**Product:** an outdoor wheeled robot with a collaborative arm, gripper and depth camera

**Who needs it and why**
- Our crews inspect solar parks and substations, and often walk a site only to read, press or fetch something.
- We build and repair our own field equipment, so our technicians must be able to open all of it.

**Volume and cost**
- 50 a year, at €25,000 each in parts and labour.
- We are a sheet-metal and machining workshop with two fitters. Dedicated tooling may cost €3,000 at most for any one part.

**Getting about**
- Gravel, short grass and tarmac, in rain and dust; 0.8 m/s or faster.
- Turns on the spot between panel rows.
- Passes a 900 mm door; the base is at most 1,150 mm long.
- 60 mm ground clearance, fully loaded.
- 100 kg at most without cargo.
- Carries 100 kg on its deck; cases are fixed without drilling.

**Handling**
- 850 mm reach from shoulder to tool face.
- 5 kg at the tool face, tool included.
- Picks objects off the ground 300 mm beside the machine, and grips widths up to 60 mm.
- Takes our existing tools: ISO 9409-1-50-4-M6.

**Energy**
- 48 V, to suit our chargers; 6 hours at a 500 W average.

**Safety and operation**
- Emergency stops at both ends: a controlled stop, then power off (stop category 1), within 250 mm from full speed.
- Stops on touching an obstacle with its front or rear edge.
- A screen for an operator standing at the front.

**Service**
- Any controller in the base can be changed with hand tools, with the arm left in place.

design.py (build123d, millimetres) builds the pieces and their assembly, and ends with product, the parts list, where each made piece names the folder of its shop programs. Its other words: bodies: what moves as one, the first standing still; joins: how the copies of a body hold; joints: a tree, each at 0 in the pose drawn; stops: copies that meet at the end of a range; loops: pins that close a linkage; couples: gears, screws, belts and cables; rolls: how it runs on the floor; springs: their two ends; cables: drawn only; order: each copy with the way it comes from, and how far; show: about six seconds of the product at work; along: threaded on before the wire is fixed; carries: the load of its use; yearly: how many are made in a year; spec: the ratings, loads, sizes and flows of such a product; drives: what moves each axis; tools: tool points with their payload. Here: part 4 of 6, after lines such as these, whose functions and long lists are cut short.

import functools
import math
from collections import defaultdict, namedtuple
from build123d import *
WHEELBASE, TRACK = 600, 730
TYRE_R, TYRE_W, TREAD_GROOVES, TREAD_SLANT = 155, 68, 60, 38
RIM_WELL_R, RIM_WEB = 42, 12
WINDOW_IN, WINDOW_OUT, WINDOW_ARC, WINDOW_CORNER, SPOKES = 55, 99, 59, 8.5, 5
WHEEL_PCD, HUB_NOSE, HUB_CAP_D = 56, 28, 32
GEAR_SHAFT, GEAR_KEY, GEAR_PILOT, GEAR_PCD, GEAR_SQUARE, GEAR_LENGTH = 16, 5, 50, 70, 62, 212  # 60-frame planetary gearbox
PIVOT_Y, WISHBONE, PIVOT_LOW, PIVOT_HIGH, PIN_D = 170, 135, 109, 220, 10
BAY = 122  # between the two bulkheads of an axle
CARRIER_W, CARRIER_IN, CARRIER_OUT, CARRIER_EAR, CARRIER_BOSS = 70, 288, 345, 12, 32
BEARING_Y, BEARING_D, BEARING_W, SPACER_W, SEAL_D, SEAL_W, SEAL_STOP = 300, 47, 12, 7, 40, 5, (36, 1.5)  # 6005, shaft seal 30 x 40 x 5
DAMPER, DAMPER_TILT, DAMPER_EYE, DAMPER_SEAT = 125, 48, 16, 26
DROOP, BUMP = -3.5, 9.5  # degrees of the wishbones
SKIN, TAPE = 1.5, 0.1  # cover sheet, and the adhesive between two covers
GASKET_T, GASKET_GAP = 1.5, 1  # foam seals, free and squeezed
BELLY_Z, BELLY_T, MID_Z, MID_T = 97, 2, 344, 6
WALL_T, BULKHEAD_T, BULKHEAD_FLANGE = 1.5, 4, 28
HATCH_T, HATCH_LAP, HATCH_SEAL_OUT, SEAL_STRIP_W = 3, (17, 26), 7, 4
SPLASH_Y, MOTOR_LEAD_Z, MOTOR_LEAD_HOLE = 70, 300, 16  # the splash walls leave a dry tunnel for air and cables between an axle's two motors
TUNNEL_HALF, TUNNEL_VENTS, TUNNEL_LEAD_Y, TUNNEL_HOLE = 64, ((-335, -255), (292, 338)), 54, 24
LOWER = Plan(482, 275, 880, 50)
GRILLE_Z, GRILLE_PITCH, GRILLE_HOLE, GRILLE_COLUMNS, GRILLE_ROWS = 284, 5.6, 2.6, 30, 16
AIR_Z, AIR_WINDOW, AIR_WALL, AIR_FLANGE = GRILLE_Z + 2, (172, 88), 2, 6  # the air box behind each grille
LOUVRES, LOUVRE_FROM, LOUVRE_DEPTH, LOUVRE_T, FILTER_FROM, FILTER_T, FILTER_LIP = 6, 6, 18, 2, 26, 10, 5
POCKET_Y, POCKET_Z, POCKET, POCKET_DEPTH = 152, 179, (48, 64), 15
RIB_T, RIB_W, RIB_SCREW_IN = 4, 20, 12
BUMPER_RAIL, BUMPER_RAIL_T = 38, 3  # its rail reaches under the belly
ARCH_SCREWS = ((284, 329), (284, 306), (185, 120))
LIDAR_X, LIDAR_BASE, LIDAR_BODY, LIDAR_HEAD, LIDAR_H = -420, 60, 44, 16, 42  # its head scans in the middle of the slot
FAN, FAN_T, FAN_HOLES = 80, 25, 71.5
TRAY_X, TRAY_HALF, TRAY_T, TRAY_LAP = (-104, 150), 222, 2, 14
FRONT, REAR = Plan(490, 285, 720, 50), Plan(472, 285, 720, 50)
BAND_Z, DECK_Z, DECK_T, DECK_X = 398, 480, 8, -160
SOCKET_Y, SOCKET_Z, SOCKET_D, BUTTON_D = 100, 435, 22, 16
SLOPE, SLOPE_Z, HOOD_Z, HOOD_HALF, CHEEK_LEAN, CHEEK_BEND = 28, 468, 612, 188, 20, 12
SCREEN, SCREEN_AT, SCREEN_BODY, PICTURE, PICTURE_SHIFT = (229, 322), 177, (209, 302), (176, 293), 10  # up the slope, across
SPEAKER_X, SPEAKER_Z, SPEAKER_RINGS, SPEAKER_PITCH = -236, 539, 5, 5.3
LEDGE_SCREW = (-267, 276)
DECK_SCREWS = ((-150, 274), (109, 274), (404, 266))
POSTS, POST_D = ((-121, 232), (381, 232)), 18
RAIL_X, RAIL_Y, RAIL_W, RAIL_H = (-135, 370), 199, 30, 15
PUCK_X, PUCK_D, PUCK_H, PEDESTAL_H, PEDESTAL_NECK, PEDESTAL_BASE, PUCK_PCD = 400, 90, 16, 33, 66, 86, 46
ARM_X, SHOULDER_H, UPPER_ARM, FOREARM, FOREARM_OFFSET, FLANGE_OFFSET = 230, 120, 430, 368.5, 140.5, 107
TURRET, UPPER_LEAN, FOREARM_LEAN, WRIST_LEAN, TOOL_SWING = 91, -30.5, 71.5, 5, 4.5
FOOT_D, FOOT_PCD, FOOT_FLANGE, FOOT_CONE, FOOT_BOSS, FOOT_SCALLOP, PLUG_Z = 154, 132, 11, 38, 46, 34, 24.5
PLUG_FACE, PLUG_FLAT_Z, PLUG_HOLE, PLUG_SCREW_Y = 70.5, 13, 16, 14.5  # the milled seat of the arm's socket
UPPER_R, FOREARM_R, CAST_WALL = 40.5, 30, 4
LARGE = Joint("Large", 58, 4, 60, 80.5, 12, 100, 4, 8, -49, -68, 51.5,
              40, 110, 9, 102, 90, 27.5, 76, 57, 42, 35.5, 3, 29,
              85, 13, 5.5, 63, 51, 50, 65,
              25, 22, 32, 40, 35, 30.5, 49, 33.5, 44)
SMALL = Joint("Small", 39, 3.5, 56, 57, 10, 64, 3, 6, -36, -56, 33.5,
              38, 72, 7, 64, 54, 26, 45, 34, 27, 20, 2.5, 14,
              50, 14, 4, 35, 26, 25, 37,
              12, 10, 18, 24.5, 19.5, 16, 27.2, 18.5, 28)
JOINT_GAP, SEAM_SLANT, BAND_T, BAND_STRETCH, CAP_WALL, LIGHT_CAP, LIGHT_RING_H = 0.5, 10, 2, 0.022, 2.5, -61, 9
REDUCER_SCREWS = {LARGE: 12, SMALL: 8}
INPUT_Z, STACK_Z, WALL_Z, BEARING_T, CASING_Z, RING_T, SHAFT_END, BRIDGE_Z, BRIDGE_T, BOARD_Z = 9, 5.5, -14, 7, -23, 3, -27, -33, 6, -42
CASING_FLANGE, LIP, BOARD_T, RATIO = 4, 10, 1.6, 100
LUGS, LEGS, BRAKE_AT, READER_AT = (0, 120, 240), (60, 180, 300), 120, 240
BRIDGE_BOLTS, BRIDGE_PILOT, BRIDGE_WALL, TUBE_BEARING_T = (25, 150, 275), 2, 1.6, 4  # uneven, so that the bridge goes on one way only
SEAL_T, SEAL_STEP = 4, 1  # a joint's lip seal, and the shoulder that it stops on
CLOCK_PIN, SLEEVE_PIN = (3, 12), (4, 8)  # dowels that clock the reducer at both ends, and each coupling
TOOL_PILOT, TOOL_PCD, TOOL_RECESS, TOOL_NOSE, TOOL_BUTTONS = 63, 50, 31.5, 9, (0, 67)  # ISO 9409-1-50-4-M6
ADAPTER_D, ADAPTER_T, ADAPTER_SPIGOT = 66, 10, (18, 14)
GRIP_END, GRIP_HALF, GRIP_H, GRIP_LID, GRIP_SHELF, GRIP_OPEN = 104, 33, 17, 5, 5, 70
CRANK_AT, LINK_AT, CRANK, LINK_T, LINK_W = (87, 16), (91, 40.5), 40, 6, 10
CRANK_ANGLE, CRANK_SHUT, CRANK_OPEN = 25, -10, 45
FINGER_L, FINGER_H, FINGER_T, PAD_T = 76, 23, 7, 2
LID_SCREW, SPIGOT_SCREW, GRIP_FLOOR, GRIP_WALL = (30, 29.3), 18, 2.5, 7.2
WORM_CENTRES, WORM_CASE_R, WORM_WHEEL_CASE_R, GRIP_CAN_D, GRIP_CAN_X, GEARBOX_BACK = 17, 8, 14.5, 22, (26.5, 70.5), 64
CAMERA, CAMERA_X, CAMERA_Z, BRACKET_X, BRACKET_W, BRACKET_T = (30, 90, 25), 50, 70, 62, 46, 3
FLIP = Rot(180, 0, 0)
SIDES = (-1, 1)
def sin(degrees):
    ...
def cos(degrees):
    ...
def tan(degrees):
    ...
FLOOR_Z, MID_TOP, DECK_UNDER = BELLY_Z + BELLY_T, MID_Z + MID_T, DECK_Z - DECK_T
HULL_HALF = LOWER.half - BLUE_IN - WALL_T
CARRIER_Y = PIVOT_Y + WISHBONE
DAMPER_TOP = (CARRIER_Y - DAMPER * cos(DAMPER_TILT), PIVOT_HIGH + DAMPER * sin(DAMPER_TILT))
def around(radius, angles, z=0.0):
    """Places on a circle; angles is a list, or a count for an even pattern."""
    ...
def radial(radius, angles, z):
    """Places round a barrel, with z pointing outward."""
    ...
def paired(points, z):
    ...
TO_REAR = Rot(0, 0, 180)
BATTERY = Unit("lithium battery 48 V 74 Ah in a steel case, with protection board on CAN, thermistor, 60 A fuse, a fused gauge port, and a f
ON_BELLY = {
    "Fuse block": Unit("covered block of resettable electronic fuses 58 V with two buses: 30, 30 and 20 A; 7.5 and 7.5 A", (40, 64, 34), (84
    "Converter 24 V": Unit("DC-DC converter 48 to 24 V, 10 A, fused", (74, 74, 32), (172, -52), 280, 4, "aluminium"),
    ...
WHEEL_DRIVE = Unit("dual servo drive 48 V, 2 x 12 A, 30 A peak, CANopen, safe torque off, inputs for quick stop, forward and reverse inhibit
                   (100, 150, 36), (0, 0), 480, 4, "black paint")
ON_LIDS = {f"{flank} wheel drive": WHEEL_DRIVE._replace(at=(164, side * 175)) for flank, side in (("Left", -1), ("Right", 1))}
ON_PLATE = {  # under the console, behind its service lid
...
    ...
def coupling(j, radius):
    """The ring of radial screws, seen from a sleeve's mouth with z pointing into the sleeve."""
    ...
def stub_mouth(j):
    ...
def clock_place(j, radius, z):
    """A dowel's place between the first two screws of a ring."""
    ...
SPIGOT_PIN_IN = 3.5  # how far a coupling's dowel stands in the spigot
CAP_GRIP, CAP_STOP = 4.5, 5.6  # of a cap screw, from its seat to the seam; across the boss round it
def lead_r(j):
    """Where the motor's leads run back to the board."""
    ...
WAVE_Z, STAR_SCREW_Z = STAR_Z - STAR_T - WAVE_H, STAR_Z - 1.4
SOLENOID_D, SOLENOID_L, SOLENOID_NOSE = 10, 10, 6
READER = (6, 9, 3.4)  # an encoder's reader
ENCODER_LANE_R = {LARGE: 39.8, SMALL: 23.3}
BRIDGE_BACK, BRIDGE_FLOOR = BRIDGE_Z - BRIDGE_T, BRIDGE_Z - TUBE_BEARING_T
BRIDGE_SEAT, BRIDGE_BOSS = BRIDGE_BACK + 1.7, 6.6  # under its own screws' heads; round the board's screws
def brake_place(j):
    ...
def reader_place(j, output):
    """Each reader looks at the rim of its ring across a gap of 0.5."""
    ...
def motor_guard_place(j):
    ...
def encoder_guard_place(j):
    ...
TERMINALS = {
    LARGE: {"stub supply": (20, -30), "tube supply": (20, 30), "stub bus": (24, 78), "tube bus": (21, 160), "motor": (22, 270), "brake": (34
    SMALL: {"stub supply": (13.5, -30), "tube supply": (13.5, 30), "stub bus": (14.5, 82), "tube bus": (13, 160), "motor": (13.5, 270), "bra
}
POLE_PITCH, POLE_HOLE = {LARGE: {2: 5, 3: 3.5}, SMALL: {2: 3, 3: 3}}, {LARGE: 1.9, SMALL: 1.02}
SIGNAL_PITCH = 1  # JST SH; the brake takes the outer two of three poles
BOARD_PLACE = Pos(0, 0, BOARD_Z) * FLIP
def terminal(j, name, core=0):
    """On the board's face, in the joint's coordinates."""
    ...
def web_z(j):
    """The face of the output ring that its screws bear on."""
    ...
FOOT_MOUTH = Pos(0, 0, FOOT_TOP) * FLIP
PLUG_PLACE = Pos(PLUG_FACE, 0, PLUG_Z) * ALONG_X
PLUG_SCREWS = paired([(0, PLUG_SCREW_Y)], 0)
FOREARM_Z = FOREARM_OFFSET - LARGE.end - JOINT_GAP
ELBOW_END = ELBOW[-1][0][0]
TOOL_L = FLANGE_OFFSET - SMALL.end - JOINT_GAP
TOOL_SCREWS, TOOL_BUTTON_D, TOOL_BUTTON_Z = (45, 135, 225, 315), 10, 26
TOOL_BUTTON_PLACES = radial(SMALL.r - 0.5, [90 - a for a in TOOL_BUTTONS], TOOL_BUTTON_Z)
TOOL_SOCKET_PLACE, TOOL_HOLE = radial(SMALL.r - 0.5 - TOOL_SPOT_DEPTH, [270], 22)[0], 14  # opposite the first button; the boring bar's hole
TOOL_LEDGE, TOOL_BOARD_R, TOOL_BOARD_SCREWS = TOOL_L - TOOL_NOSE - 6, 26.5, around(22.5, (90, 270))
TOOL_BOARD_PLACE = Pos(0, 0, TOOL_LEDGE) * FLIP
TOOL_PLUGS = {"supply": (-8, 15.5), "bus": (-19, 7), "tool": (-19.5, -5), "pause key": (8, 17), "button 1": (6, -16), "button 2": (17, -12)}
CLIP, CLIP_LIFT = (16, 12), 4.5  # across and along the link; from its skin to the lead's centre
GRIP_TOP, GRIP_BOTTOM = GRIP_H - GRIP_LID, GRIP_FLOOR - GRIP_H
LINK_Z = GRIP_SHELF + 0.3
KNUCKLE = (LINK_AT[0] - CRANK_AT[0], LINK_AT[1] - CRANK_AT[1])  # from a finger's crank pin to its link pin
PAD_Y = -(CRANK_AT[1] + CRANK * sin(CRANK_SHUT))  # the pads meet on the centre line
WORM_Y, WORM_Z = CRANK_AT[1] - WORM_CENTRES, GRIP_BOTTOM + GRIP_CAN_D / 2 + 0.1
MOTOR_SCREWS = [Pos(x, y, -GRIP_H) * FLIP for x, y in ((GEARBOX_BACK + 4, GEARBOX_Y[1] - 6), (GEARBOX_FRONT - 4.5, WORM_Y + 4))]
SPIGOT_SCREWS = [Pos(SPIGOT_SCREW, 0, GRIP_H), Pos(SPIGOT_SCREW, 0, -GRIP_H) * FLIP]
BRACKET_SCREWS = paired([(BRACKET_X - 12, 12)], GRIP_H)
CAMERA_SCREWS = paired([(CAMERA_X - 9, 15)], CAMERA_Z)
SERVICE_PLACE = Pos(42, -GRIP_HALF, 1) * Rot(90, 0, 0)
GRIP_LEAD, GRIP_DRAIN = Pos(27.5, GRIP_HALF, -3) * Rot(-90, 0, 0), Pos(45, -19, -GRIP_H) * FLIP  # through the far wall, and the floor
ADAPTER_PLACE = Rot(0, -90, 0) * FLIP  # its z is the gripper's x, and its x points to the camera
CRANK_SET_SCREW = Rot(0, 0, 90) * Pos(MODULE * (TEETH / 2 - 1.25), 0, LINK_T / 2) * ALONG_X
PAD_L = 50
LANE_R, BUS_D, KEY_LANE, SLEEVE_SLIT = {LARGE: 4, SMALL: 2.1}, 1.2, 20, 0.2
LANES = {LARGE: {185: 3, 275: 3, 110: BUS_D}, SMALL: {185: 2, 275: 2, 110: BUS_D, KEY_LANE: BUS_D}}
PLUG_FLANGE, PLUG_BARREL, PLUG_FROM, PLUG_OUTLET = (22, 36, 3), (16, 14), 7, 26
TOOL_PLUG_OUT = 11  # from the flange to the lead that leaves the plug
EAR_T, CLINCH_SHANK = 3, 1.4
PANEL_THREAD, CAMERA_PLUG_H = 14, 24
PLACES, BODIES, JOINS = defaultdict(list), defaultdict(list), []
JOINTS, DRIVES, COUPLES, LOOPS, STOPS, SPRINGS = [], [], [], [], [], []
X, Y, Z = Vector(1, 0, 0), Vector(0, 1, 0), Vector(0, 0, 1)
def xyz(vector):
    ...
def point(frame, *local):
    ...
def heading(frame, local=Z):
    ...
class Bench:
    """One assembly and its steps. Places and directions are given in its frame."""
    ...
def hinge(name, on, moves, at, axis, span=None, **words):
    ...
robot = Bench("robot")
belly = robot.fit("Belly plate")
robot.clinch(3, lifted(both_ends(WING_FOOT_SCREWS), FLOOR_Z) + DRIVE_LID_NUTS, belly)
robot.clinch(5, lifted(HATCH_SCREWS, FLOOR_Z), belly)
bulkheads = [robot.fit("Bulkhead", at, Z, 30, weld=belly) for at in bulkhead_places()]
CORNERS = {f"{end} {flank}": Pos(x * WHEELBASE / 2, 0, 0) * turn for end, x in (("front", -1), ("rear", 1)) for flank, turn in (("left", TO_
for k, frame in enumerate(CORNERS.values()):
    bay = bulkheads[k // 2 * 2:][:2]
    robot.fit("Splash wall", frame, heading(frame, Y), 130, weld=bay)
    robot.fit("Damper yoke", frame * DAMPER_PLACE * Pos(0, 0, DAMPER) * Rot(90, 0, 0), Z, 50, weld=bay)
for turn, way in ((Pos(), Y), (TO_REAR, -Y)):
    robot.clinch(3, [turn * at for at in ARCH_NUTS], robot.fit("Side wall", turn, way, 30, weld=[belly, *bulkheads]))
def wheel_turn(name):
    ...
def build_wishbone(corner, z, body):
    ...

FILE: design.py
def fit_pin(corner, name, span, y, z, way, body):
    at = Pos(0, y, z) * ALONG_X
    corner.fit(name, at, way, span + 12, body)
    for end in (Pos(), FLIP):
        corner.fit("E-clip", at * end * Pos(0, 0, span / 2 + 0.125), Z, 14, body)


def build_hub_unit(corner, carrier, wheel, turn):
    unit = corner.aside("hub unit", AXLE, carrier)
    block = unit.fit("Hub carrier", AXLE.inverse())
    unit.fit("Hub seal", Pos(0, 0, SEAL_END - SEAL_W), -Z, 60, press=block)
    inner_rings = []
    for y, spacers in ((OUTER_BEARING_Y, 2), (BEARING_Y, 0)):  # the outer rings slide in, and the gearbox's pilot closes their stack
        inner_rings.append(unit.copy("Hub bearing inner ring", Pos(0, 0, y), wheel))
        unit.step([inner_rings[-1], unit.copy("Hub bearing outer ring", Pos(0, 0, y))], -Z, 55)
        for k in range(1, spacers + 1):
            unit.fit("Bearing spacer", Pos(0, 0, y - k * SPACER_W), -Z, 45)
        if spacers:
            unit.fit("Inner spacer", Pos(0, 0, y - spacers * SPACER_W), -Z, 45, wheel)
    hub = unit.fit("Hub", turn, Z, 60, wheel, press=inner_rings)
    unit.fit("Circlip", Pos(0, 0, BEARING_Y - CIRCLIP[2]), -Z, 15, wheel, snap=hub)
    unit.fit("Bearing spacer", Pos(0, 0, BEARING_Y - SPACER_W), -Z, 15)
    motor = [unit.copy("Wheel gear motor"), unit.copy("Wheel gear shaft", turn, wheel)]
    unit.step(motor, -Z, 45)
    JOINS.append([motor[1], hub, "glue"])  # the shaft slides in with a removable retaining compound, and its key carries the torque
    unit.screws("Cap", 5, 16, from_below(around(GEAR_PCD / 2, GEAR_SCREWS, CARRIER_IN - GEAR_FLANGE_T)))
    corner.mount(unit, Y, 260)
    return motor


def build_damper(corner, name):
    damper = corner.aside("damper", DAMPER_PLACE)
    parts = [damper.copy("Damper body", body=f"{name} damper"), damper.copy("Damper rod", body=f"{name} damper rod")]
    damper.step(parts)
    spring = damper.fit("Spring", Pos(0, 0, DAMPER_SEAT), -Z, 115, f"{name} damper")
    damper.steps.append({"put": [damper.copy("Spring retainer", body=f"{name} damper rod")], "path": [xyz(heading(damper.frame, v)) for v in (Z * 1.7, X * -30)]})
    corner.mount(damper, -heading(DAMPER_PLACE), 170)
    SPRINGS.append({"copy": spring, "from": [f"{name} damper rod", xyz(point(damper.frame, 0, 0, DAMPER_SEAT))], "to": [f"{name} damper", xyz(point(damper.frame, 0, 0, DAMPER - DAMPER_SEAT))]})
    return parts


for name, frame in CORNERS.items():
    corner = robot.aside(name, frame)
    corner.steps = robot.steps
    lower, upper, carrier, wheel = (f"{name} {part}" for part in ("lower arm", "upper arm", "carrier", "wheel"))
    inward = X * (-1 if heading(frame, X).X * frame.position.X > 0 else 1)
    for z, body in ((PIVOT_LOW, lower), (PIVOT_HIGH, upper)):
        build_wishbone(corner, z, body)
        fit_pin(corner, "Inner pin", INNER_SPAN, PIVOT_Y, z, inward, "frame")
    damper = build_damper(corner, name)
    fit_pin(corner, "Inner pin", INNER_SPAN, *DAMPER_TOP, inward, "frame")
    motor = build_hub_unit(corner, carrier, wheel, wheel_turn(name))
    for z in (PIVOT_LOW, PIVOT_HIGH):
        fit_pin(corner, "Outer pin", OUTER_SPAN, CARRIER_Y, z, -inward, carrier)

    along, spring = heading(frame, X), f"{name} spring"
    hinge(spring, "frame", lower, point(frame, 0, PIVOT_Y, PIVOT_LOW), along, (DROOP, BUMP))
    hinge(upper, "frame", upper, point(frame, 0, PIVOT_Y, PIVOT_HIGH), along)
    hinge(carrier, lower, carrier, point(frame, 0, CARRIER_Y, PIVOT_LOW), along)
    hinge(f"{name} damper", "frame", f"{name} damper", point(frame, 0, *DAMPER_TOP), along)
    JOINTS.append({"name": f"{name} damper rod", "type": "slide", "on": f"{name} damper", "moves": f"{name} damper rod", "at": xyz(point(frame * DAMPER_PLACE, 0, 0, PISTON_Z)), "axis": xyz(heading(frame * DAMPER_PLACE))})
    LOOPS += [{"between": [body, carrier], "at": xyz(point(frame, 0, CARRIER_Y, PIVOT_HIGH)), "axis": xyz(along)} for body in (upper, f"{name} damper rod")]
    STOPS += [{"joint": spring, "at": end, "between": damper} for end in (DROOP, BUMP)]
    hinge(wheel, carrier, wheel, point(frame, 0, RIM_MID, TYRE_R), Y)
    DRIVES.append({"joint": wheel, "by": motor, "rated": 55, "peak": 80, "speed": 370, "brake": True})

# ---- Inside the hull
for at in lifted(both_ends([BUMPER_LEAD]), FLOOR_Z):
    robot.fit("Belly grommet", at, Z, 10, press=belly)
for k, frame in enumerate(CORNERS.values(), 1):
    robot.fit("Motor grommet", frame * Pos(0, SPLASH_Y + SKIN, MOTOR_LEAD_Z) * Rot(-90, 0, 0), heading(frame, Y), 6, press=f"Splash wall-{k}")
for frame, wall in zip(bulkhead_places(), bulkheads):
    for side in SIDES:
        robot.fit("Tunnel grommet", frame * Pos(0, side * TUNNEL_LEAD_Y, GRILLE_Z) * Rot(0, -90, 0), heading(frame, -X), 8, press=wall)
for name, unit in ON_BELLY.items():
    robot.fit(name, Pos(*unit.at, FLOOR_Z), Z, 260)
    robot.screws("Button", unit.screw, 10, from_below(unit_screws(unit, BELLY_Z)))
for name, unit in ON_LIDS.items():
    drop = robot.aside(name.lower(), Pos(*unit.at))
    drop.fit("Drive lid gasket", Pos(0, 0, -GASKET_GAP), Z, 5, glue=drop.fit("Drive lid"))
    drop.fit(name, Pos(0, 0, BELLY_Z), Z, 20)
    drop.screws("Button", unit.screw, 10, from_below(unit_screws(WHEEL_DRIVE, BELLY_Z - HATCH_T)))
    robot.mount(drop, -Z, 45)
    robot.screws("Button", 3, 8, [drop.frame * at for at in from_below(lifted(DRIVE_LID_SCREWS, BELLY_Z - HATCH_T))])
FAN_PLACES = [turn * Plane.YZ.offset((WHEELBASE + BAY) / 2 + BULKHEAD_T).location * Pos(0, GRILLE_Z) for turn in (TO_REAR, Pos())]
for at in FAN_PLACES:
    robot.fit("Fan", at, heading(at), 40)
    robot.screws("Cap", 4, 30, [at * Pos(a * FAN_HOLES / 2, a * FAN_HOLES / 2, FAN_T) for a in SIDES])

platform = robot.aside("mid plate")
platform.fit("Mid plate")
for name, places, d in (("Corner post", paired(POSTS, 0), 6), ("Arm post", ARM_BOLTS, 8)):
    platform.step([platform.copy(name, at) for at in lifted(places, MID_TOP)], Z, 20)
    platform.screws("Cap", d, 20, from_below(lifted(places, MID_Z)))
robot.mount(platform, Z, 30)
robot.screws("Countersunk", 4, 10, [wall * at for wall in bulkhead_places() for at in lifted(FLANGE_SCREWS, MID_TOP)])

# ---- The noses: ribs are TIG welded to the blue sheet; covers and pockets are bonded
for front, end, frame in ((True, "Front", Pos()), (False, "Rear", TO_REAR)):
    nose = robot.aside(f"{end.lower()} nose", frame)
    blue = nose.fit(f"{end} blue nose")
    for z in (FLOOR_Z, MID_Z - RIB_T):
        nose.fit("Nose rib", Pos(0, 0, z), X, 130, weld=blue)
    nose.fit(f"{end} white nose", Pos(), -X, 200, glue=blue)
    for at, socket in zip(POCKET_PLACES, ("Network socket", "USB socket") if front else ("Main switch", "Brake release button")):
        nose.fit("Socket pocket", at, -heading(at), 30, glue=blue)
        nose.panel_part(socket, at * Pos(0, 0, -POCKET_DEPTH), 2.5, SOCKET_D)
    if front:
        nose.fit("Charge holder", KEYHOLE_PLACE, X, 30, glue=blue)
        nose.panel_part("Charge socket", KEYHOLE_PLACE * Pos(0, 0, -POCKET_DEPTH), 2.5, SOCKET_D)
        nose.fit("Battery gauge", GAUGE_PLACE, X, 20, glue=blue)
    air_box = nose.fit("Air box", AIR_PLACE, X, 50, glue=blue)
    nose.fit("Air filter", AIR_PLACE * Pos(0, (FILTER[1] - AIR_WINDOW[1]) / 2, -FILTER_FROM - FILTER_T), Z, 100, rests=air_box)  # it is washed with the nose off
    robot.mount(nose, heading(frame, -X), 200)
    robot.screws("Countersunk", 4, 10, [frame * at for at in rib_screws(MID_TOP, True)])
for frame in (Pos(), TO_REAR):
    robot.fit("Bumper", frame, -Z, 20)
    robot.screws("Button", 4, 12, from_below([frame * at for at in rib_screws(BELLY_Z - BUMPER_RAIL_T)]))

for frame in (Pos(), TO_REAR):
    for side in SIDES:
        at = frame * Pos(0, side * (HULL_HALF + WALL_T + SKIN / 2), 0)
        robot.fit("Arch plate", at, heading(frame, X * -1), 60)
        robot.screws("Button", 3, 6, [at * Pos(x, side * SKIN / 2, z) * Rot(-side * 90, 0, 0) for x, z in ARCH_SCREWS])
for end, frame in (("front", Pos()), ("rear", TO_REAR)):
    robot.fit("Lidar", frame * Pos(LIDAR_X, 0, MID_TOP), Z, 20)
    robot.screws("Cap", 3, 8, [frame * at for at in lifted(LIDAR_SCREWS, MID_TOP + 3)])
    slot = robot.aside(f"{end} slot", frame)
    wall = slot.fit("Slot wall")
    slot.fit("Slot sill", Pos(), -Z, 20, weld=wall)
    for at in SLOT_SCREWS:
        slot.clinch(3, [at * Pos(0, 0, -SKIN) * FLIP], wall)
        slot.fit("Corner gasket", at * Rot(0, 0, 180 * (at.position.Y < 0)), heading(at), 5, glue=wall)
    for at in LIDAR_GROMMETS:
        slot.fit("Lidar grommet", at, heading(at), 6, press=wall)
    robot.mount(slot, Z, 60)
    robot.screws("Button", 4, 8, [frame * at for at in lifted(SILL_SCREWS, SILL_TOP)])
for flank, frame in (("right", Pos()), ("left", TO_REAR)):
    wing = robot.aside(f"{flank} wing", frame)
    sheet = wing.fit("Wing")
    wing.fit("Wing light", WING_LIGHT_PLACE, -heading(WING_LIGHT_PLACE), 12, glue=sheet)
    wing.fit("Wing grommet", Pos(0, LOWER.half - SKIN, WING_LEAD_Z) * Rot(90, 0, 0), -Y, 8, press=sheet)
    robot.mount(wing, heading(frame, Y), 60)
    robot.screws("Button", 4, 8, [frame * at for at in lifted(WING_TOP_SCREWS, MID_TOP + SKIN)])
    robot.screws("Button", 3, 6, [frame * at for at in from_below(lifted(WING_FOOT_SCREWS, BELLY_Z - SKIN))])
robot.screws("Button", 3, 6, [at * Pos(0, 0, GASKET_GAP + SKIN) for at in both_ends(SLOT_SCREWS)])
for side in SIDES:
    at = Pos(LEDGE_SCREW[0], 0, 0) * Rot(0, 0, 90 - side * 90)
    robot.fit("Shell bracket", at, Z, 20)
    robot.screws("Button", 4, 10, [at * Pos(0, BRACKET_FOOT, MID_TOP + SHELL_BRACKET_T)])

# ---- The controllers and the equipment tray
for name, unit in ON_PLATE.items():
    robot.fit(name, Pos(*unit.at, MID_TOP), Z, 20)
    robot.screws("Button", unit.screw, 8, unit_screws(unit, MID_TOP + EAR_T))
TRAY_TOP = MID_TOP + TRAY_T
tray = robot.aside("tray")
tray.clinch(3, from_below([at for unit in ON_TRAY.values() for at in unit_screws(unit, MID_TOP)]), tray.fit("Tray"))
for name, unit in ON_TRAY.items():
    tray.fit(name, Pos(*unit.at, TRAY_TOP), Z, 20)
    tray.screws("Button", unit.screw, 8, unit_screws(unit, TRAY_TOP + EAR_T))
board_feet = [Pos(*POWER_BOARD_AT, 0) * Pos(*hole, 0) for hole in POWER_BOARD_HOLES]
tray.step([tray.copy("Standoff", at) for at in lifted(board_feet, TRAY_TOP)], Z, 20)
tray.screws("Button", 3, 6, from_below(lifted(board_feet, MID_TOP)))
tray.fit("Power board", Pos(*POWER_BOARD_AT, TRAY_TOP + POWER_BOARD_LIFT), Z, 20)
tray.screws("Button", 3, 6, lifted(board_feet, TRAY_TOP + POWER_BOARD_LIFT + BOARD_T))
robot.mount(tray, Z, 140)
robot.screws("Button", 4, 8, lifted(TRAY_SCREWS, TRAY_TOP))

# ---- The wheels
for name, frame in CORNERS.items():
    wheel = robot.aside(f"{name} wheel", frame * AXLE * wheel_turn(name), f"{name} wheel")
    rim = wheel.fit("Rim")
    wheel.fit("Tyre", Pos(), Z, 70, glue=rim)
    wheel.fit("Hub cap", Pos(), Z, 10, press=rim)
    robot.mount(wheel, heading(wheel.frame), 60)
    robot.screws("Cap", 6, 20, [wheel.frame * at for at in around(WHEEL_PCD / 2, SPOKES, RIM_MID + RIM_WEB / 2)], wheel.body)

# ---- The battery goes in from below, on its hatch
pack = robot.aside("battery")
pack.fit("Hatch gasket", Pos(0, 0, -GASKET_GAP), Z, 5, glue=pack.fit("Hatch"))
pack.fit("Battery", Pos(*BATTERY.at, BELLY_Z), Z, 20)
pack.screws("Button", BATTERY.screw, 12, from_below(unit_screws(BATTERY, BELLY_Z - HATCH_T)))
robot.mount(pack, -Z, 160)
robot.screws("Button", 5, 8, from_below(lifted(HATCH_SCREWS, BELLY_Z - HATCH_T)))

# ---- The upper shell: TIG welded, dressed and painted before anything is fitted
shell = robot.aside("shell")
front_band = shell.fit("Front band")
cheeks = [shell.fit(f"{flank} cheek", Pos(), Z, 30, weld=front_band) for flank in ("Left", "Right")]
hood = shell.fit("Hood", Pos(), Z, 30, weld=[front_band, *cheeks])
shell.clinch(3, SERVICE_NUTS, hood)
rear_band = shell.fit("Rear band", TO_REAR, X, 30, weld=front_band)
shell.fit("Shell rim", Pos(), -Z, 80, weld=[rear_band, hood])
ceilings = [shell.fit(f"{end} slot ceiling", frame, -Z, 20, weld=band) for end, frame, band in (("Front", Pos(), front_band), ("Rear", TO_REAR, rear_band))]
for frame, ceiling in zip((Pos(), TO_REAR), ceilings):
    shell.fit("Slot gasket", frame, -Z, 12, glue=ceiling)
for frame, band in ((Pos(), front_band), (TO_REAR * Pos(FRONT.apex - REAR.apex, 0, 0), rear_band)):
    for at in LIGHT_PLACES:
        shell.fit("Corner light", frame * at, heading(frame * at, Vector(0.7, -0.7, 0)), 20, glue=band)
for at, socket in zip(SOCKET_PLACES, ("Network socket", "USB socket")):
    shell.panel_part(socket, at, SKIN + 0.14, SOCKET_D)
SPEAKER_PLACES = [Plane((SPEAKER_X, side * cheek_y(SPEAKER_Z), SPEAKER_Z), x_dir=X, z_dir=(0, side * cos(CHEEK_LEAN), sin(CHEEK_LEAN))).location * Pos(0, 0, -SKIN) for side in SIDES]
for at, cheek in zip(SPEAKER_PLACES, cheeks):
    shell.fit("Speaker", at, -heading(at), 20, glue=cheek)
shell.fit("Screen gasket", SCREEN_PLACE * Pos(0, 0, -GASKET_GAP), heading(SCREEN_PLACE), 10, glue=hood)
shell.step([shell.copy("Screen", SCREEN_PLACE), shell.copy("Screen glass", SCREEN_PLACE * Pos(PICTURE_SHIFT, 0, 0.5))], heading(SCREEN_PLACE), 35)
PAST_CEILING = (X * 150, Z * -200)
for at in SCREEN_CLAMPS:
    shell.reach_in("Screen clamp", SCREEN_PLACE * at, heading(SCREEN_PLACE) * -60, X * 45, PAST_CEILING[1])
shell.screws("Button", 4, 10, [SCREEN_PLACE * at * Pos(0, 0, 5) for at in SCREEN_CLAMPS])
for at in STOP_PLACES:
    shell.panel_part("Stop button", at, SKIN, BUTTON_D, ["Stop button head"], PAST_CEILING)
shell.panel_part("Stop button", TO_REAR * REAR_STOP, SKIN + 0.09, BUTTON_D, ["Stop button head"])
shell.panel_part("Power button", POWER_PLACE, SKIN, BUTTON_D, then=PAST_CEILING)
robot.mount(shell, Z, 120)
robot.screws("Button", 4, 6, paired([LEDGE_SCREW], DECK_Z))
for at in paired(POSTS[1:], CEILING_Z + SKIN):
    robot.fit("Post collar", at, Z, 75, glue=ceilings[1])

# ---- The deck
deck = robot.aside("deck")
deck.fit("Deck")
deck.fit("Deck gasket", Pos(0, 0, GASKET_GAP - GASKET_T), -Z, 5, glue="Deck-1")
deck.fit("Cable gland", ARM_GLAND, Z, 12)
deck.fit("Gland nut", ARM_GLAND * Pos(0, 0, DECK_POCKET_DEPTH - DECK_T), -Z, 12)
deck.fit("Antenna grommet", Pos(PUCK_X, 0, DECK_UNDER) * FLIP, -Z, 12, press="Deck-1")
deck.panel_part("Camera socket", CAMERA_SOCKET, DECK_T, BUTTON_D)
for at in around(FOOT_PCD / 2, FOOT_DOWELS, DECK_Z - 6):
    deck.fit("Dowel 6x12", Pos(ARM_X, 0, 0) * at, Z, 10, press="Deck-1")
deck.step([deck.copy("Rail", at) for at in paired([(0, RAIL_Y)], DECK_Z)], Z, 20)
deck.screws("Cap", 5, 14, from_below(paired([(x, RAIL_Y) for x in RAIL_SCREWS], DECK_UNDER)))
mast = deck.aside("pedestal", Pos(PUCK_X, 0, DECK_Z))
pedestal = mast.fit("Pedestal")
for z, way in ((GASKET_GAP - GASKET_T, -Z), (PEDESTAL_H - GASKET_GAP, Z)):
    mast.fit("Pedestal gasket", Pos(0, 0, z), way, 5, glue=pedestal)
deck.mount(mast, Z, 20)
deck.fit("Antenna puck", Pos(PUCK_X, 0, DECK_Z + PEDESTAL_H), Z, 20)
deck.screws("Cap", 4, 50, from_below([Pos(PUCK_X, 0, DECK_UNDER) * at for at in around(PUCK_PCD / 2, 3)]))
robot.mount(deck, Z, 30)
robot.screws("Countersunk", 6, 20, paired(POSTS, DECK_Z))
robot.screws("Countersunk", 3, 12, paired(DECK_SCREWS, DECK_Z))
service = robot.aside("service lid", SERVICE_LID_PLACE * Pos(0, 0, GASKET_GAP))
service.fit("Service gasket", Pos(0, 0, -GASKET_T), -Z, 5, glue=service.fit("Service lid"))
robot.mount(service, X, 20)
robot.screws("Button", 3, 6, [service.frame * at for at in lifted(SERVICE_SCREWS, SKIN)])

ACROSS = Vector(cos(TURRET), sin(TURRET), 0)


def leaning(angle):
    return Z * cos(angle) + ACROSS.cross(Z) * sin(angle)


UPPER_WAY, FOREARM_WAY, WRIST_WAY = leaning(UPPER_LEAN), leaning(FOREARM_LEAN), leaning(WRIST_LEAN)
TOOL_WAY = ACROSS.cross(WRIST_WAY) * cos(TOOL_SWING) - ACROSS * sin(TOOL_SWING)
FOOT = Pos(ARM_X, 0, DECK_Z)
WAIST_AT = point(FOOT, 0, 0, SHOULDER_H)
SHOULDER_AT = WAIST_AT + ACROSS * (LARGE.stub + JOINT_GAP + LARGE.end)
ELBOW_AT = SHOULDER_AT + UPPER_WAY * UPPER_ARM
WRIST_STEP = SMALL.stub + JOINT_GAP + SMALL.end
WRIST_1_AT = ELBOW_AT - ACROSS * FOREARM_OFFSET + FOREARM_WAY * FOREARM
WRIST_2_AT = WRIST_1_AT + ACROSS * WRIST_STEP
WRIST_3_AT = WRIST_2_AT + WRIST_WAY * WRIST_STEP
UPPER_PLACE = Plane(SHOULDER_AT + UPPER_WAY * shoulder_x(LARGE), x_dir=ACROSS, z_dir=UPPER_WAY).location
FOREARM_PLACE = Plane(ELBOW_AT - ACROSS * (LARGE.end + JOINT_GAP), x_dir=FOREARM_WAY, z_dir=-ACROSS).location
FLANGE_PLACE = Plane(WRIST_3_AT + TOOL_WAY * (SMALL.end + JOINT_GAP), x_dir=WRIST_WAY, z_dir=TOOL_WAY).location
GRIPPER = Plane(WRIST_3_AT + TOOL_WAY * FLANGE_OFFSET, x_dir=TOOL_WAY, z_dir=WRIST_WAY).location


def joint_frame(origin, stub, output):
    return Plane(origin, x_dir=stub, z_dir=output).location


# frame: the housing's; mouth: the sleeve's that takes the output ring; case, output: the bodies that they belong to
Module = namedtuple("Module", "name j frame mouth case output axis span")
J1, J2, J3 = joint_frame(WAIST_AT, ACROSS, -Z), joint_frame(SHOULDER_AT, UPPER_WAY, -ACROSS), joint_frame(ELBOW_AT, -UPPER_WAY, -ACROSS)
J4, J5, J6 = joint_frame(WRIST_1_AT, -FOREARM_WAY, ACROSS), joint_frame(WRIST_2_AT, -ACROSS, WRIST_WAY), joint_frame(WRIST_3_AT, -WRIST_WAY, TOOL_WAY)
ELBOW_BEND, WRIST_BEND = FOREARM_LEAN - UPPER_LEAN, 90 + WRIST_LEAN - FOREARM_LEAN
# The ranges are the arm's own; the controller keeps its links off each other and off the base.
MODULES = [
    Module("base", LARGE, J1, FOOT * FOOT_MOUTH, "turret", "frame", Z, (-360, 360)),
    Module("shoulder", LARGE, J2, J1 * stub_mouth(LARGE), "upper arm", "turret", ACROSS, (-175 - UPPER_LEAN, 175 - UPPER_LEAN)),
    Module("elbow", LARGE, J3, FOREARM_PLACE, "upper arm", "forearm", ACROSS, (-175 - ELBOW_BEND, 175 - ELBOW_BEND)),
    Module("wrist 1", SMALL, J4, J5 * stub_mouth(SMALL), "forearm", "wrist link 1", ACROSS, (-85 - WRIST_BEND, 265 - WRIST_BEND)),
    Module("wrist 2", SMALL, J5, J6 * stub_mouth(SMALL), "wrist link 1", "wrist link 2", WRIST_WAY, (-360, 360)),
    Module("wrist 3", SMALL, J6, FLANGE_PLACE, "wrist link 2", "hand", TOOL_WAY, (-360, 360)),
]
BODY_ORDER = ["frame", "turret", "upper arm", "forearm", "wrist link 1", "wrist link 2", "hand"]
READER_Z, OUTPUT_RING_Z = CASING_Z - 0.5 - RING_T, BRIDGE_FLOOR - 0.5 - RING_T
# Lasting and peak torque, N m. Large: the motor's 1.65 through 100 to 1 at 75%, under the reducer's limit of 140; small: the reducer's limit. Both peaks are the reducer's.
TORQUES = {LARGE: (120, 204), SMALL: (14, 36)}
WRIST_FUSE, WRIST_FUSE_PLACE = (8, 18, 6), FOREARM_PLACE * Pos(38.5, 0, LARGE.sleeve)  # where the supply steps down to the wrists' wire

def build_joint(m):
    """A joint on the bench: motor and reducer go into the housing from the output end, the electrics from behind."""
    j, size, rotor_body = m.j, m.j.name, f"{m.name} rotor"
    turned = m.frame.inverse() * m.mouth * Pos(0, 0, -j.end - JOINT_GAP)
    module = Bench(f"{m.name} joint", m.frame, m.case)
    housing = module.fit(f"{size} housing")

    drive = module.aside("drive")
    reducer = [drive.copy(f"{size} reducer case"), drive.copy(f"{size} reducer output", turned, m.output), drive.copy(f"{size} reducer input", body=rotor_body)]
    drive.step(reducer)
    drive.fit("Dowel 3x12", clock_place(j, j.pcd / 2, j.seat - (CASING_FLANGE + CLOCK_PIN[1]) / 2)[0], -Z, 12, glue=reducer[0])
    drive.fit("Dowel 3x12", turned * clock_place(j, j.output_pcd / 2, web_z(j) - CLOCK_PIN[1])[0], Z, 14, m.output, glue=reducer[1])
    spindle = drive.aside("rotor", body=rotor_body)
    shaft = spindle.fit(f"{size} rotor shaft")
    rotor = spindle.fit(f"{size} rotor", Pos(), -Z, 40, glue=shaft)
    drive.mount(spindle, -Z, 20)
    motor = drive.aside("motor")
    casing = motor.fit(f"{size} motor casing")
    stator = motor.fit(f"{size} stator", Pos(), Z, 60, glue=casing)
    motor.fit("Motor lead guard", motor_guard_place(j), -Z, 22, glue=casing)
    drive.mount(motor, -Z, 75)
    rings = [drive.copy(f"{size} bearing inner ring", Pos(0, 0, WALL_Z - BEARING_T), rotor_body), drive.copy(f"{size} bearing outer ring", Pos(0, 0, WALL_Z - BEARING_T))]
    drive.step(rings, -Z, 20)
    JOINS.append([rings[0], shaft, "press"])  # only the ring that turns is tight
    drive.fit(f"{size} rotor encoder ring", Pos(), -Z, 10, rotor_body, glue=shaft)
    drive.fit("Encoder reader", reader_place(j, False), -Z, 10, glue=casing)
    clutch = drive.aside("brake", body=rotor_body)
    for name in ("brake hub", "wave spring", "brake star", "brake washer"):
        clutch.fit(f"{size} {name}", Pos(), Z, 8)
    drive.mount(clutch, -Z, 10)
    drive.screws("Cap", j.input_screw, 45, from_below(around(j.input_pcd / 2, 3, STAR_SCREW_Z)), rotor_body)
    module.mount(drive, Z, 100)
    module.screws("Cap", j.screw, 20 if j is LARGE else 16, around(j.pcd / 2, REDUCER_SCREWS[j], j.seat + j.flange_t))
    module.fit(f"{size} lip seal", Pos(0, 0, j.end - SEAL_T), Z, 15, press=housing)

    ring_copy = module.fit(f"{size} output ring", turned, Z, 20, m.output)
    module.screws("Cap", j.screw, 12 if j is LARGE else 10, [turned * at for at in around(j.output_pcd / 2, REDUCER_SCREWS[j], web_z(j))], m.output)

    # Bridge, tube, bearing and output encoder are one cartridge, which three screws free for work on the brake or the seal
    rear = module.aside("bridge")
    bridge = rear.fit(f"{size} bridge")
    rear.fit("Brake solenoid", brake_place(j), -Z, 12)
    rear.fit("Encoder lead guard", encoder_guard_place(j), Z, 14, glue=bridge)
    spine = rear.aside("tube", turned, m.output)
    tube = spine.fit(f"{size} wire tube")
    rings = [spine.copy(f"{size} tube bearing {ring_name} ring", Pos(0, 0, BRIDGE_FLOOR), body) for ring_name, body in (("inner", m.output), ("outer", m.case))]
    spine.step(rings, -Z, 12)
    JOINS.append([rings[0], tube, "press"])  # the outer ring slides in the bridge, and so takes up the joint's stack
    rear.mount(spine, Z, 25)
    rear.fit(f"{size} output encoder ring", Pos(), -Z, 10, m.output, glue=tube)
    rear.fit("Encoder reader", reader_place(j, True), -Z, 10, glue=bridge)
    module.mount(rear, -Z, 115)
    module.screws("Button", 3, 20, from_below(around(j.leg_r, BRIDGE_BOLTS, BRIDGE_SEAT)))
    module.fit(f"{size} hollow screw", turned * Pos(0, 0, web_z(j)), Z, 14, m.output)
    if m.name == "elbow":
        module.fit("Wrist fuse", m.frame.inverse() * WRIST_FUSE_PLACE, Z, 10, m.output, glue=ring_copy)
    module.fit(f"{size} driver board", BOARD_PLACE, -Z, 30)
    module.screws("Cap", 3, 8, from_below(around(j.leg_r, LEGS, BOARD_Z - BOARD_T)))

    on, moves = sorted((m.case, m.output), key=BODY_ORDER.index)
    hinge(m.name, on, moves, m.frame.position, m.axis, m.span)
    hinge(rotor_body, m.case, rotor_body, m.frame.position, m.axis)
    COUPLES.append({"follows": rotor_body, "drive": m.name, "ratio": RATIO if moves == m.case else -RATIO, "between": [reducer[2], reducer[1]], "unit": True})
    DRIVES.append({"joint": m.name, "by": [stator, rotor], "rated": TORQUES[j][0], "peak": TORQUES[j][1], "speed": 180, "brake": True})
    return module


def close_joint(m):
    """On the coupled arm, once the leads from both neighbours are threaded and plugged in: strain relief, gasket and cap."""
    j, size, number = m.j, m.j.name, [other for other in MODULES if other.j is m.j].index(m) + 1
    module = Bench(f"{m.name} joint", m.frame, m.case)
    module.steps = robot.steps
    module.fit(f"{size} cable sleeve", Pos(), -Z, 12, press=f"{size} driver board-{number}")
    module.fit(f"{size} gasket", seam_plane(j).location, -Z, 30)
    lit = m is MODULES[-1]
    cap = module.fit("Light cap" if lit else f"{size} cap", Pos(), -Z, 30)
    module.screws("Cap", 3, 10, from_below(lug_places(j, CAP_GRIP)), clear=40)
    if lit:
        module.step([module.copy("Pause key bezel"), module.copy("Pause key")], -Z, 12)
        JOINS.append(["Pause key-1", cap, "glue"])
        module.fit("Light ring", Pos(), -Z, 15, press=module.fit("Key seal", Pos(), -Z, 10))  # it is prised off at its notches, and bares the cap's screws


def couple(bench, j, mouth, sleeve, body):
    """The dowel and the ring of screws in a sleeve, and the band that is stretched over them."""
    # The spigot goes in with a sealant that stays soft, which is not drawn
    pin = mouth * radial(j.spigot / 2 - SPIGOT_PIN_IN - 0.05, 1, j.sleeve / 2)[0]
    bench.fit("Dowel 4x8", pin, heading(pin), 12, body)
    bench.screws("Countersunk", j.screw, 12 if j is LARGE else 10, [mouth * at for at in coupling(j, sleeve_r(j) - 0.2)], body)
    band = bench.copy(f"{j.name} band", mouth, body)
    bench.steps.append({"put": [band], "in_place": "opened"})
    JOINS.append([band, sleeve, "press"])


foot = robot.aside("foot", FOOT)
foot.fit("Foot")
foot.fit("Foot gasket", Pos(0, 0, GASKET_GAP - GASKET_T), -Z, 5, glue="Foot-1")
foot.fit("Arm socket seal", PLUG_PLACE, X, 10)
arm_socket = foot.fit("Arm socket", PLUG_PLACE, X, 20)
foot.screws("Cap", 3, 10, [PLUG_PLACE * at for at in lifted(PLUG_SCREWS, PLUG_FLANGE[2])])
robot.mount(foot, Z, 20)
robot.screws("Cap", 8, 35, lifted(ARM_BOLTS, DECK_Z + FOOT_FLANGE + 0.5))
robot.fit("Arm connector", FOOT * PLUG_PLACE, X, 10, snap=arm_socket)

arm = robot.aside("arm")
arm.mount(build_joint(MODULES[0]))
arm.mount(build_joint(MODULES[1]), ACROSS, 30)
couple(arm, LARGE, MODULES[1].mouth, "Large housing-1", "turret")
arm.fit("Upper arm", UPPER_PLACE, UPPER_WAY, 30, "upper arm")
couple(arm, LARGE, J2 * stub_mouth(LARGE), "Large housing-2", "upper arm")
arm.mount(build_joint(MODULES[2]), UPPER_WAY, 30)
couple(arm, LARGE, J3 * stub_mouth(LARGE), "Large housing-3", "upper arm")
arm.fit("Forearm", FOREARM_PLACE, -ACROSS, 30, "forearm")
couple(arm, LARGE, FOREARM_PLACE, "Forearm-1", "forearm")
for k, way in enumerate((FOREARM_WAY, ACROSS, WRIST_WAY)):
    m = MODULES[3 + k]
    arm.mount(build_joint(m), way, 30)
    couple(arm, SMALL, m.frame * stub_mouth(SMALL), f"Small housing-{k + 1}", m.case)
flange = Bench("tool flange", FLANGE_PLACE, "hand")
flange.fit("Tool flange")
for at in TOOL_BUTTON_PLACES:
    flange.fit("Tool button", at, heading(at), 15, glue="Tool flange-1")
flange.fit("Socket seal", TOOL_SOCKET_PLACE, heading(TOOL_SOCKET_PLACE), 10)
flange.fit("Tool socket", TOOL_SOCKET_PLACE, heading(TOOL_SOCKET_PLACE), 10)
flange.fit("Flange plug", Pos(0, 0, TOOL_L - 6.2), Z, 12, press="Tool flange-1")
flange.fit("Tool board", TOOL_BOARD_PLACE, -Z, 40)
flange.screws("Cap", 3, 6, [TOOL_BOARD_PLACE * at * Pos(0, 0, BOARD_T) for at in TOOL_BOARD_SCREWS])
arm.mount(flange, TOOL_WAY, 30)
couple(arm, SMALL, FLANGE_PLACE, "Tool flange-1", "hand")
robot.mount(arm, Z, 30)
couple(robot, LARGE, MODULES[0].mouth, "Foot-1", "frame")
for m in MODULES:
    close_joint(m)

# ---- The gripper
hand = Bench("hand", GRIPPER, "hand")
hand.steps = robot.steps
adapter = hand.aside("adapter", ADAPTER_PLACE)
adapter.fit("Dowel 6x12", Pos(TOOL_PCD / 2, 0, -6), -Z, 10, press=adapter.fit("Adapter"))
hand.mount(adapter, X, 15)
hand.screws("Countersunk", 6, 16, [ADAPTER_PLACE * at for at in around(TOOL_PCD / 2, TOOL_SCREWS, ADAPTER_T)])
gripper = hand.aside("gripper")
casing = gripper.fit("Gripper body")
grip_motor = [gripper.copy("Gripper motor"), gripper.copy("Gripper motor shaft", Pos(*CRANK_AT) * Rot(0, 0, CRANK_ANGLE), "left crank")]
gripper.step(grip_motor, Z, 35)
gripper.screws("Countersunk", 3, 8, MOTOR_SCREWS)
GRIP_DRIVER, GRIP_DRIVER_AT = (30, 14, 8), Pos(46, 18.3, GRIP_BOTTOM)
gripper.fit("Gripper driver", GRIP_DRIVER_AT, Z, 30, glue=casing)
gripper.fit("Socket seal", SERVICE_PLACE, -Y, 10)
gripper.fit("Service socket", SERVICE_PLACE, -Y, 10)
gripper.fit("Gripper grommet", GRIP_LEAD, Y, 10, press=casing)
gripper.fit("Dowel 6x20", Pos(CRANK_AT[0], -CRANK_AT[1], GRIP_SHELF - 14), Z, 20, press=casing)
for side, flank in ((1, "left"), (-1, "right")):
    half, swing = Rot(90 - 90 * side, 0, 0), Rot(0, 0, CRANK_ANGLE)
    crank, finger, links = f"{flank} crank", f"{flank} finger", f"{flank} links"
    pin = Pos(*CRANK_AT) * swing * Pos(CRANK, 0, 0) * swing.inverse()
    crank_place = half * Pos(*CRANK_AT, LINK_Z if side > 0 else -LINK_Z - LINK_T) * swing
    crank_copy = gripper.fit("Driven crank" if side > 0 else "Idler crank", crank_place, Z, 12, crank)
    if side > 0:
        gripper.screws("Set", 3, 8, [crank_place * CRANK_SET_SCREW * Pos(0, 0, -1)], crank)
    finger_copy = gripper.fit("Finger", half * pin, X, 30, finger)
    gripper.fit("Finger pad", half * pin * Pos(FINGER_L - PAD_L / 2 - 1, PAD_Y + PAD_T, 0) * Rot(90, 0, 0), Y * -side, 5, finger, glue=finger_copy)
    gripper.fit("Dowel 4x16", Pos((half * pin).position) * Pos(0, 0, LINK_Z + LINK_T - 16), Z, 20, crank, press=crank_copy)
    pair = [gripper.fit("Link", half * Pos(*LINK_AT, z) * swing, Y * side, 20, links) for z in (LINK_Z, -LINK_Z - LINK_T)]
    for x in (0, CRANK):
        gripper.fit("Dowel 4x22", Pos(point(half * Pos(*LINK_AT) * swing, x, 0, 0)) * Pos(0, 0, -11), Z, 25, links, press=pair)
    up = WRIST_WAY * side
    hinge("grip" if side > 0 else crank, "hand", crank, point(GRIPPER * half, *CRANK_AT, 0), up, (CRANK_SHUT - CRANK_ANGLE, CRANK_OPEN - CRANK_ANGLE) if side > 0 else None)
    hinge(finger, crank, finger, (GRIPPER * half * pin).position, up)
    hinge(links, "hand", links, point(GRIPPER * half, *LINK_AT, 0), up)
    LOOPS.append({"between": [links, finger], "at": xyz(point(GRIPPER * half * pin, *KNUCKLE, 0)), "axis": xyz(up)})
COUPLES.append({"follows": "right crank", "drive": "grip", "ratio": 1, "between": ["Idler crank-1", "Driven crank-1"]})
DRIVES.append({"joint": "grip", "by": grip_motor, "rated": 4, "peak": 5.5, "speed": 36})
lid = gripper.aside("lid")
lid.fit("Camera bracket")
lid.fit("Depth camera", Pos(), Z, 15)
lid.screws("Button", 3, 8, from_below(lifted(CAMERA_SCREWS, -BRACKET_T)))
lid.fit("Gripper lid", Pos(), -Z, 15)
lid.screws("Countersunk", 3, 8, from_below(lifted(BRACKET_SCREWS, -GRIP_LID)))
gripper.mount(lid, Z, 15)
gripper.screws("Countersunk", 3, 10, paired([LID_SCREW], GRIP_H))
hand.mount(gripper, X, 20)
hand.screws("Countersunk", 4, 12, SPIGOT_SCREWS)
TOOL_PLUG_PLACE = GRIPPER.inverse() * FLANGE_PLACE * TOOL_SOCKET_PLACE
hand.fit("Tool plug", TOOL_PLUG_PLACE, heading(TOOL_PLUG_PLACE), 10, press="Tool socket-1")


# ---- The clips of the camera's lead, on the arm's far side
def clip_place(centre, outward, along, r):
    return Plane(centre + outward * r, x_dir=along.cross(outward), z_dir=outward).location


UPPER_CLIP_WAY = ACROSS * cos(35) + ACROSS.cross(UPPER_WAY) * sin(35)
CLIPS = [("Forearm clip", "forearm", "Forearm-1", clip_place(point(FOREARM_PLACE, x, 0, FOREARM_Z), ACROSS, -FOREARM_WAY, FOREARM_R)) for x in (256, 195)]
CLIPS += [("Upper arm clip", "upper arm", "Upper arm-1", clip_place(point(UPPER_PLACE, 0, 0, z), UPPER_CLIP_WAY, -UPPER_WAY, UPPER_R)) for z in (210, 85)]
for name, body, link, at in CLIPS:
    robot.fit(name, at, heading(at), 10, body, glue=link)


# =====================================================================================================================
# Cables. A way is a list of corners, each a body and a point; the corners are rounded to the cable's bend.
# Every lead ends in a keyed plug on its board, under the joint's cap; it is drawn straight down to its header's pins, and the plugs are not drawn
# Plugs pass the wire tubes, but for the small joints' supply plugs, whose crimped contacts are threaded first and then clicked into their housings.
# The arm's wires are cut 15% longer than their way, for the joints' twist, and those of battery, wheel drives and noses 300 longer, so that these can be taken off and unplugged
# =====================================================================================================================
CABLES, BEND = [], 3.5
PLUS, MINUS, SIGNAL, DATA, HYBRID = "red plastic", "black plastic", "grey plastic", "blue plastic", "orange plastic"


def cable(d, finish, way):
    runs = [b - a for (_, a), (_, b) in zip(way, way[1:])]
    heads = [run.normalized() for run in runs]
    reaches = [0, *(BEND * d * tan(a.get_angle(b) / 2) for a, b in zip(heads, heads[1:])), 0]
    shares = [min(1, run.length / (a + b + 1e-9)) for run, a, b in zip(runs, reaches, reaches[1:])]
    through = [(*way[0], heads[0])]
    for k, (body, corner) in enumerate(way[1:-1], 1):
        a, b, reach = heads[k - 1], heads[k], reaches[k] * min(shares[k - 1:k + 1])
        turn = a.get_angle(b)
        crown = [(corner + (b - a).normalized() * reach * tan(turn / 4), (a + b).normalized())] if turn > 50 else []
        for spot, head in [(corner - a * reach, a), *crown, (corner + b * reach, b)]:
            if (spot - through[-1][1]).length > 0.3:
                through.append((body, spot, head))
    if (way[-1][1] - through[-1][1]).length < 0.3:
        through.pop()
    through.append((*way[-1], heads[-1]))
    CABLES.append({"d": d, "finish": finish, "through": [[body, xyz(spot), xyz(head)] for body, spot, head in through]})


def on(body, frame, *corners):
    return [(body, point(frame, Vector(corner))) for corner in corners]


def about_z(r, angle, z):
    return Vector(r * cos(angle), r * sin(angle), z)


def level(spot, z):
    return Vector(spot.X, spot.Y, z)


# ---- In the arm. Each wire has its lane in the wire tubes, and its angle in the gap round the motor casing.
Lead = namedtuple("Lead", "finish lead core lane gap")
HARNESS = [Lead(finish, lead, core, lane, gap) for (finish, lead, core, gap), lane in zip(((PLUS, "supply", 0, -40), (MINUS, "supply", 1, -22), (SIGNAL, "bus", 0, 24)), LANES[LARGE])]
LOOP_Z = {LARGE: -54.8, SMALL: -51.2}  # where a wire crosses over the board


def landing(m, strand, side):
    pad = terminal(m.j, f"{side} {strand.lead}", strand.core)
    return on(m.case, m.frame, pad, level(pad, LOOP_Z[m.j]))


def by_tube(m, strand, beyond):
    """From the board through the hollow shaft, to a corner that lies so far beyond the output ring's web."""
    lane = about_z(LANE_R[m.j], strand.lane, 0)
    return landing(m, strand, "tube") + on(m.case, m.frame, level(lane, LOOP_Z[m.j])) + on(m.output, m.frame, level(lane, web_z(m.j) + beyond))


def by_stub(m, strand):
    """From the board round its rim, and along the motor casing to the stub's hollow."""
    gap = (m.j.body / 2 + 2 + m.j.r - m.j.wall) / 2
    return landing(m, strand, "stub") + on(m.case, m.frame, about_z(gap, strand.gap, LOOP_Z[m.j]), about_z(gap, strand.gap, -18 if m.j is LARGE else -16))


def along_link(m, strand, x, spread):
    """A corner on the stub's axis, moved aside into the wire's lane."""
    return on(m.case, m.frame, (x, spread * sin(strand.gap), -spread * (0.3 + 0.5 * strand.core)))


def to_tool_board(name, z, aside=0):
    """The last two corners of a lead in the tool flange, which comes across at the height z."""
    pad = point(TOOL_BOARD_PLACE, TOOL_PLUGS[name][0] + aside, TOOL_PLUGS[name][1], BOARD_T)
    return on("hand", FLANGE_PLACE, level(pad, z), pad)


def arm_ways(strand):
    """With its diameter, one way from the foot to the first board, one from each board to the next, and one to the tool board."""
    base, shoulder, elbow_joint, wrist_1, wrist_2, wrist_3 = MODULES
    thick, thin = (LANES[j][strand.lane] for j in (LARGE, SMALL))
    lane = by_tube(base, strand, SHOULDER_H - web_z(LARGE) - PLUG_Z + LANE_R[LARGE] * cos(strand.lane))
    across = LANE_R[LARGE] * sin(strand.gap) * 1.2
    plug = [("frame", point(FOOT, x, across, lane[-1][1].Z - DECK_Z)) for x in (PLUG_FACE - 10, 30)]
    bend = on("forearm", FOREARM_PLACE, (70, 8 * sin(strand.gap), FOREARM_Z - 4), (ELBOW_END, 12 * sin(strand.gap), FOREARM_Z))
    forearm = bend + along_link(wrist_1, strand, 62, 14) + by_stub(wrist_1, strand)[::-1]
    pole = SIDES[strand.core] * POLE_PITCH[SMALL][2] / 2 if strand.lead == "supply" else 0  # of the tool board's header
    if strand.lead == "supply":
        side, rise = SIDES[1 - strand.core], web_z(LARGE) + 34 - LARGE.end - JOINT_GAP - LARGE.sleeve
        inlet, outlet = (on("forearm", WRIST_FUSE_PLACE, (0, side * y, WRIST_FUSE[2]), (0, side * y, rise)) for y in (2, 6.5))
        elbow_ways = [(thick, by_tube(elbow_joint, strand, 34) + inlet[::-1]), (thin, outlet + forearm)]
    else:
        elbow_ways = [(thin, by_tube(elbow_joint, strand, 38) + forearm)]
    return [
        (thick, plug + lane[::-1]),
        (thick, by_stub(base, strand) + by_tube(shoulder, strand, 12)[::-1]),
        (thick, by_stub(shoulder, strand) + along_link(shoulder, strand, 110, 16) + along_link(elbow_joint, strand._replace(gap=-strand.gap), 110, 16) + by_stub(elbow_joint, strand)[::-1]),
        *elbow_ways,
        (thin, by_tube(wrist_1, strand, 10) + by_stub(wrist_2, strand)[::-1]),
        (thin, by_tube(wrist_2, strand, 10) + by_stub(wrist_3, strand)[::-1]),
        (thin, by_tube(wrist_3, strand, 11) + to_tool_board(strand.lead, 17.5, pole)),
    ]


for strand in HARNESS:
    for d, way in arm_ways(strand):
        cable(d, strand.finish, way)


def wire_joint(m):
    """Motor, encoders and brake, each to its place on the joint's own board."""
    j, hole = m.j, lead_r(m.j)

    def lead(d, finish, corners, pad, z=LOOP_Z[SMALL]):
        cable(d, finish, on(m.case, m.frame, *corners, level(corners[-1], z), level(pad, z), pad))

    d = 1.6 if j is LARGE else 1.3
    for core, finish in enumerate((PLUS, DATA, MINUS)):
        lead(d, finish, [Vector(hole, 0, STACK_Z - j.stack - j.coil) + about_z(0.6 * d, 300 - 120 * core, 0)], terminal(j, "motor", core), -50)
    for output, name in enumerate(("rotor encoder", "output encoder")):
        reader, aside = reader_place(j, output), about_z(0.7 - 1.4 * output, READER_AT + 90, 0)
        tail, lane = point(reader, READER[0] / 2, 0, 2.7 if output else 1) + aside, about_z(ENCODER_LANE_R[j], READER_AT, 0) + aside
        near = (level(tail, 0) - lane).length < 2  # the lead leaves the reader's back where there is no room beside it
        lead(BUS_D, SIGNAL, [level(point(reader, READER[0] / 2 - 0.8, 0, 0) + aside, reader.position.Z - READER[2])] if near else [tail, level(lane, tail.Z)], terminal(j, name), -52)
    for side, finish in zip(SIDES, (PLUS, MINUS)):
        aside = about_z(SIGNAL_PITCH * side, TERMINALS[j]["brake"][1] + 90, 0)
        lead(0.8, finish, [point(brake_place(j), 3 * side, 0, -SOLENOID_L)], terminal(j, "brake") + aside, -51.5)


for m in MODULES:
    wire_joint(m)

# ---- In the tool flange: the arm's three keys and the tool socket go to the tool board
key_lane = about_z(LANE_R[SMALL], KEY_LANE, 0)
cable(BUS_D, SIGNAL, on("wrist link 2", J6, level(key_lane, LIGHT_CAP), level(key_lane, BOARD_Z)) + on("hand", J6, level(key_lane, web_z(SMALL) + 14)) + to_tool_board("pause key", 20.5))
for name, at, back in (("button 1", TOOL_BUTTON_PLACES[0], 11), ("button 2", TOOL_BUTTON_PLACES[1], 11), ("tool", TOOL_SOCKET_PLACE, 7)):
    d, depths = (2, (back, back + 24)) if name == "tool" else (BUS_D, (back,))
    cable(d, SIGNAL, on("hand", FLANGE_PLACE, *(point(at, 0, 0, -depth) for depth in depths)) + to_tool_board(name, at.position.Z))


# ---- In the hand: the lead from the tool socket, motor, encoder and service socket go to the gripper's driver
def driver_top(x, y):
    return point(GRIP_DRIVER_AT, x, y, GRIP_DRIVER[2])


for k, finish in enumerate((PLUS, DATA, MINUS, SIGNAL)):
    start = driver_top(3 + 3 * k, 2)
    cable(BUS_D, finish, on("hand", GRIPPER, start, level(start, WORM_Z + 2), (start.X, WORM_Y + GRIP_CAN_D / 2 - 0.2, WORM_Z + 2)))
socket_back, start, over = point(SERVICE_PLACE, 0, 0, -7), driver_top(-2, 2), GRIP_TOP - 2.2
cable(BUS_D, SIGNAL, on("hand", GRIPPER, socket_back, socket_back + Y * 8, level(socket_back + Y * 8, over), level(start, over), start))
plug_tail, jacket_end = point(TOOL_PLUG_PLACE, -14, 0, TOOL_PLUG_OUT), point(GRIP_LEAD, 0, 0, -GRIP_WALL)
cable(TOOL_LEAD_D, MINUS, on("hand", GRIPPER, plug_tail, (jacket_end.X, plug_tail.Y, jacket_end.Z), jacket_end))
for k, finish in enumerate((PLUS, MINUS, SIGNAL)):
    start, end = jacket_end + Z * 1.3 * (k - 1), driver_top(2.5 * k - 9, -3)
    cable(BUS_D, finish, on("hand", GRIPPER, start, (start.X, end.Y, start.Z), level(end, start.Z + 3), end))


# ---- The camera's lead runs outside the arm, with a plug at each end
# Its loops are drawn short; they are cut for half a turn of each joint either way, which the controller keeps to while the camera is fitted
def through_clip(k, run=24):
    _, body, _, at = CLIPS[k]
    return on(body, at, (0, -run, CLIP_LIFT), (0, run, CLIP_LIFT))


CAMERA_END = Vector(CAMERA_X, CAMERA[1] / 2, CAMERA_Z + CAMERA[2] / 2)
cable(CAMERA_D, MINUS, [
    *on("hand", GRIPPER, CAMERA_END, CAMERA_END + Y * 20, (10, 56, 44)),
    *on("wrist link 2", J6, (25, 52, 30)), *on("wrist link 1", J5, (-52, 0, 20), (-20, -60, -20)),
    *through_clip(0), *through_clip(1),
    *on("upper arm", J3, (-10, 85, 60), (85, 58, -40)),
    *through_clip(2), *through_clip(3),
    *on("upper arm", J2, (85, -58, -40), (10, -80, -10)), *on("turret", J1, (150, 66, 55), (105, 28, 76)),
    *on("frame", CAMERA_SOCKET, (0, 0, CAMERA_PLUG_H + 20), (0, 0, CAMERA_PLUG_H))])


# ---- In the base. The boxes' terminals are on their tops; the looms run above the battery and above the tray.
def top(name, x=0, y=0):
    floors = (({"Battery": BATTERY} | ON_LIDS, BELLY_Z), (ON_BELLY, FLOOR_Z), (ON_PLATE, MID_TOP), (ON_TRAY, TRAY_TOP))
    unit, z = next((units[name], z) for units, z in floors if name in units)
    return Vector(unit.at[0] + x, unit.at[1] + y, z + unit.size[2])


def outlet(place):
    return Vector(POWER_BOARD_AT[0] + place[0], POWER_BOARD_AT[1] + place[1], TRAY_TOP + POWER_BOARD_LIFT + BOARD_T)


def upward(spot, z):
    return [spot, level(spot, z)]


def behind(at, depth, run, x=0, y=0):
    """Straight out of the back of a part in a panel."""
    return [point(at, x, y, -depth), point(at, x, y, -depth - run)]


def loom(d, finish, start, *rest):
    """From one end over the corners between to the other; each end is given from its terminal outward."""
    cable(d, finish, [("frame", Vector(corner)) for corner in (*start, *rest[:-1], *rest[-1][::-1])])

def twin(d, start, *rest, across=X):
    """A red and a black core side by side; on a header that faces up, across points from plus to minus."""
    corners = [Vector(corner) for corner in (*start, *rest[:-1], *rest[-1][::-1])]
    heads = [(b - a).normalized() for a, b in zip(corners, corners[1:])]
    asides = [across if abs(heads[0].Z) > 0.99 else heads[0].cross(Z).normalized()]
    shifts = asides[:]
    for a, b in zip(heads, heads[1:]):  # the pair is carried round each corner without twisting
        shifts.append(asides[-1] - a * (asides[-1].dot(b) / (1 + a.dot(b))))
        asides.append(asides[-1] - (a + b) * (asides[-1].dot(b) / (1 + a.dot(b))))
    for side, finish in zip(SIDES, (PLUS, MINUS)):
        cable(d, finish, [("frame", corner + shift * (side * 0.6 * d)) for corner, shift in zip(corners, shifts + asides[-1:])])


def riser(k, low, high):
    """Through the tray's hole, at one of fifteen places."""
    x, y = TRAY_HOLE[0] - 28 + 14 * (k // 3), TRAY_HOLE[1] - 22 + 22 * (k % 3)
    return (x, y, low), (x, y, high)
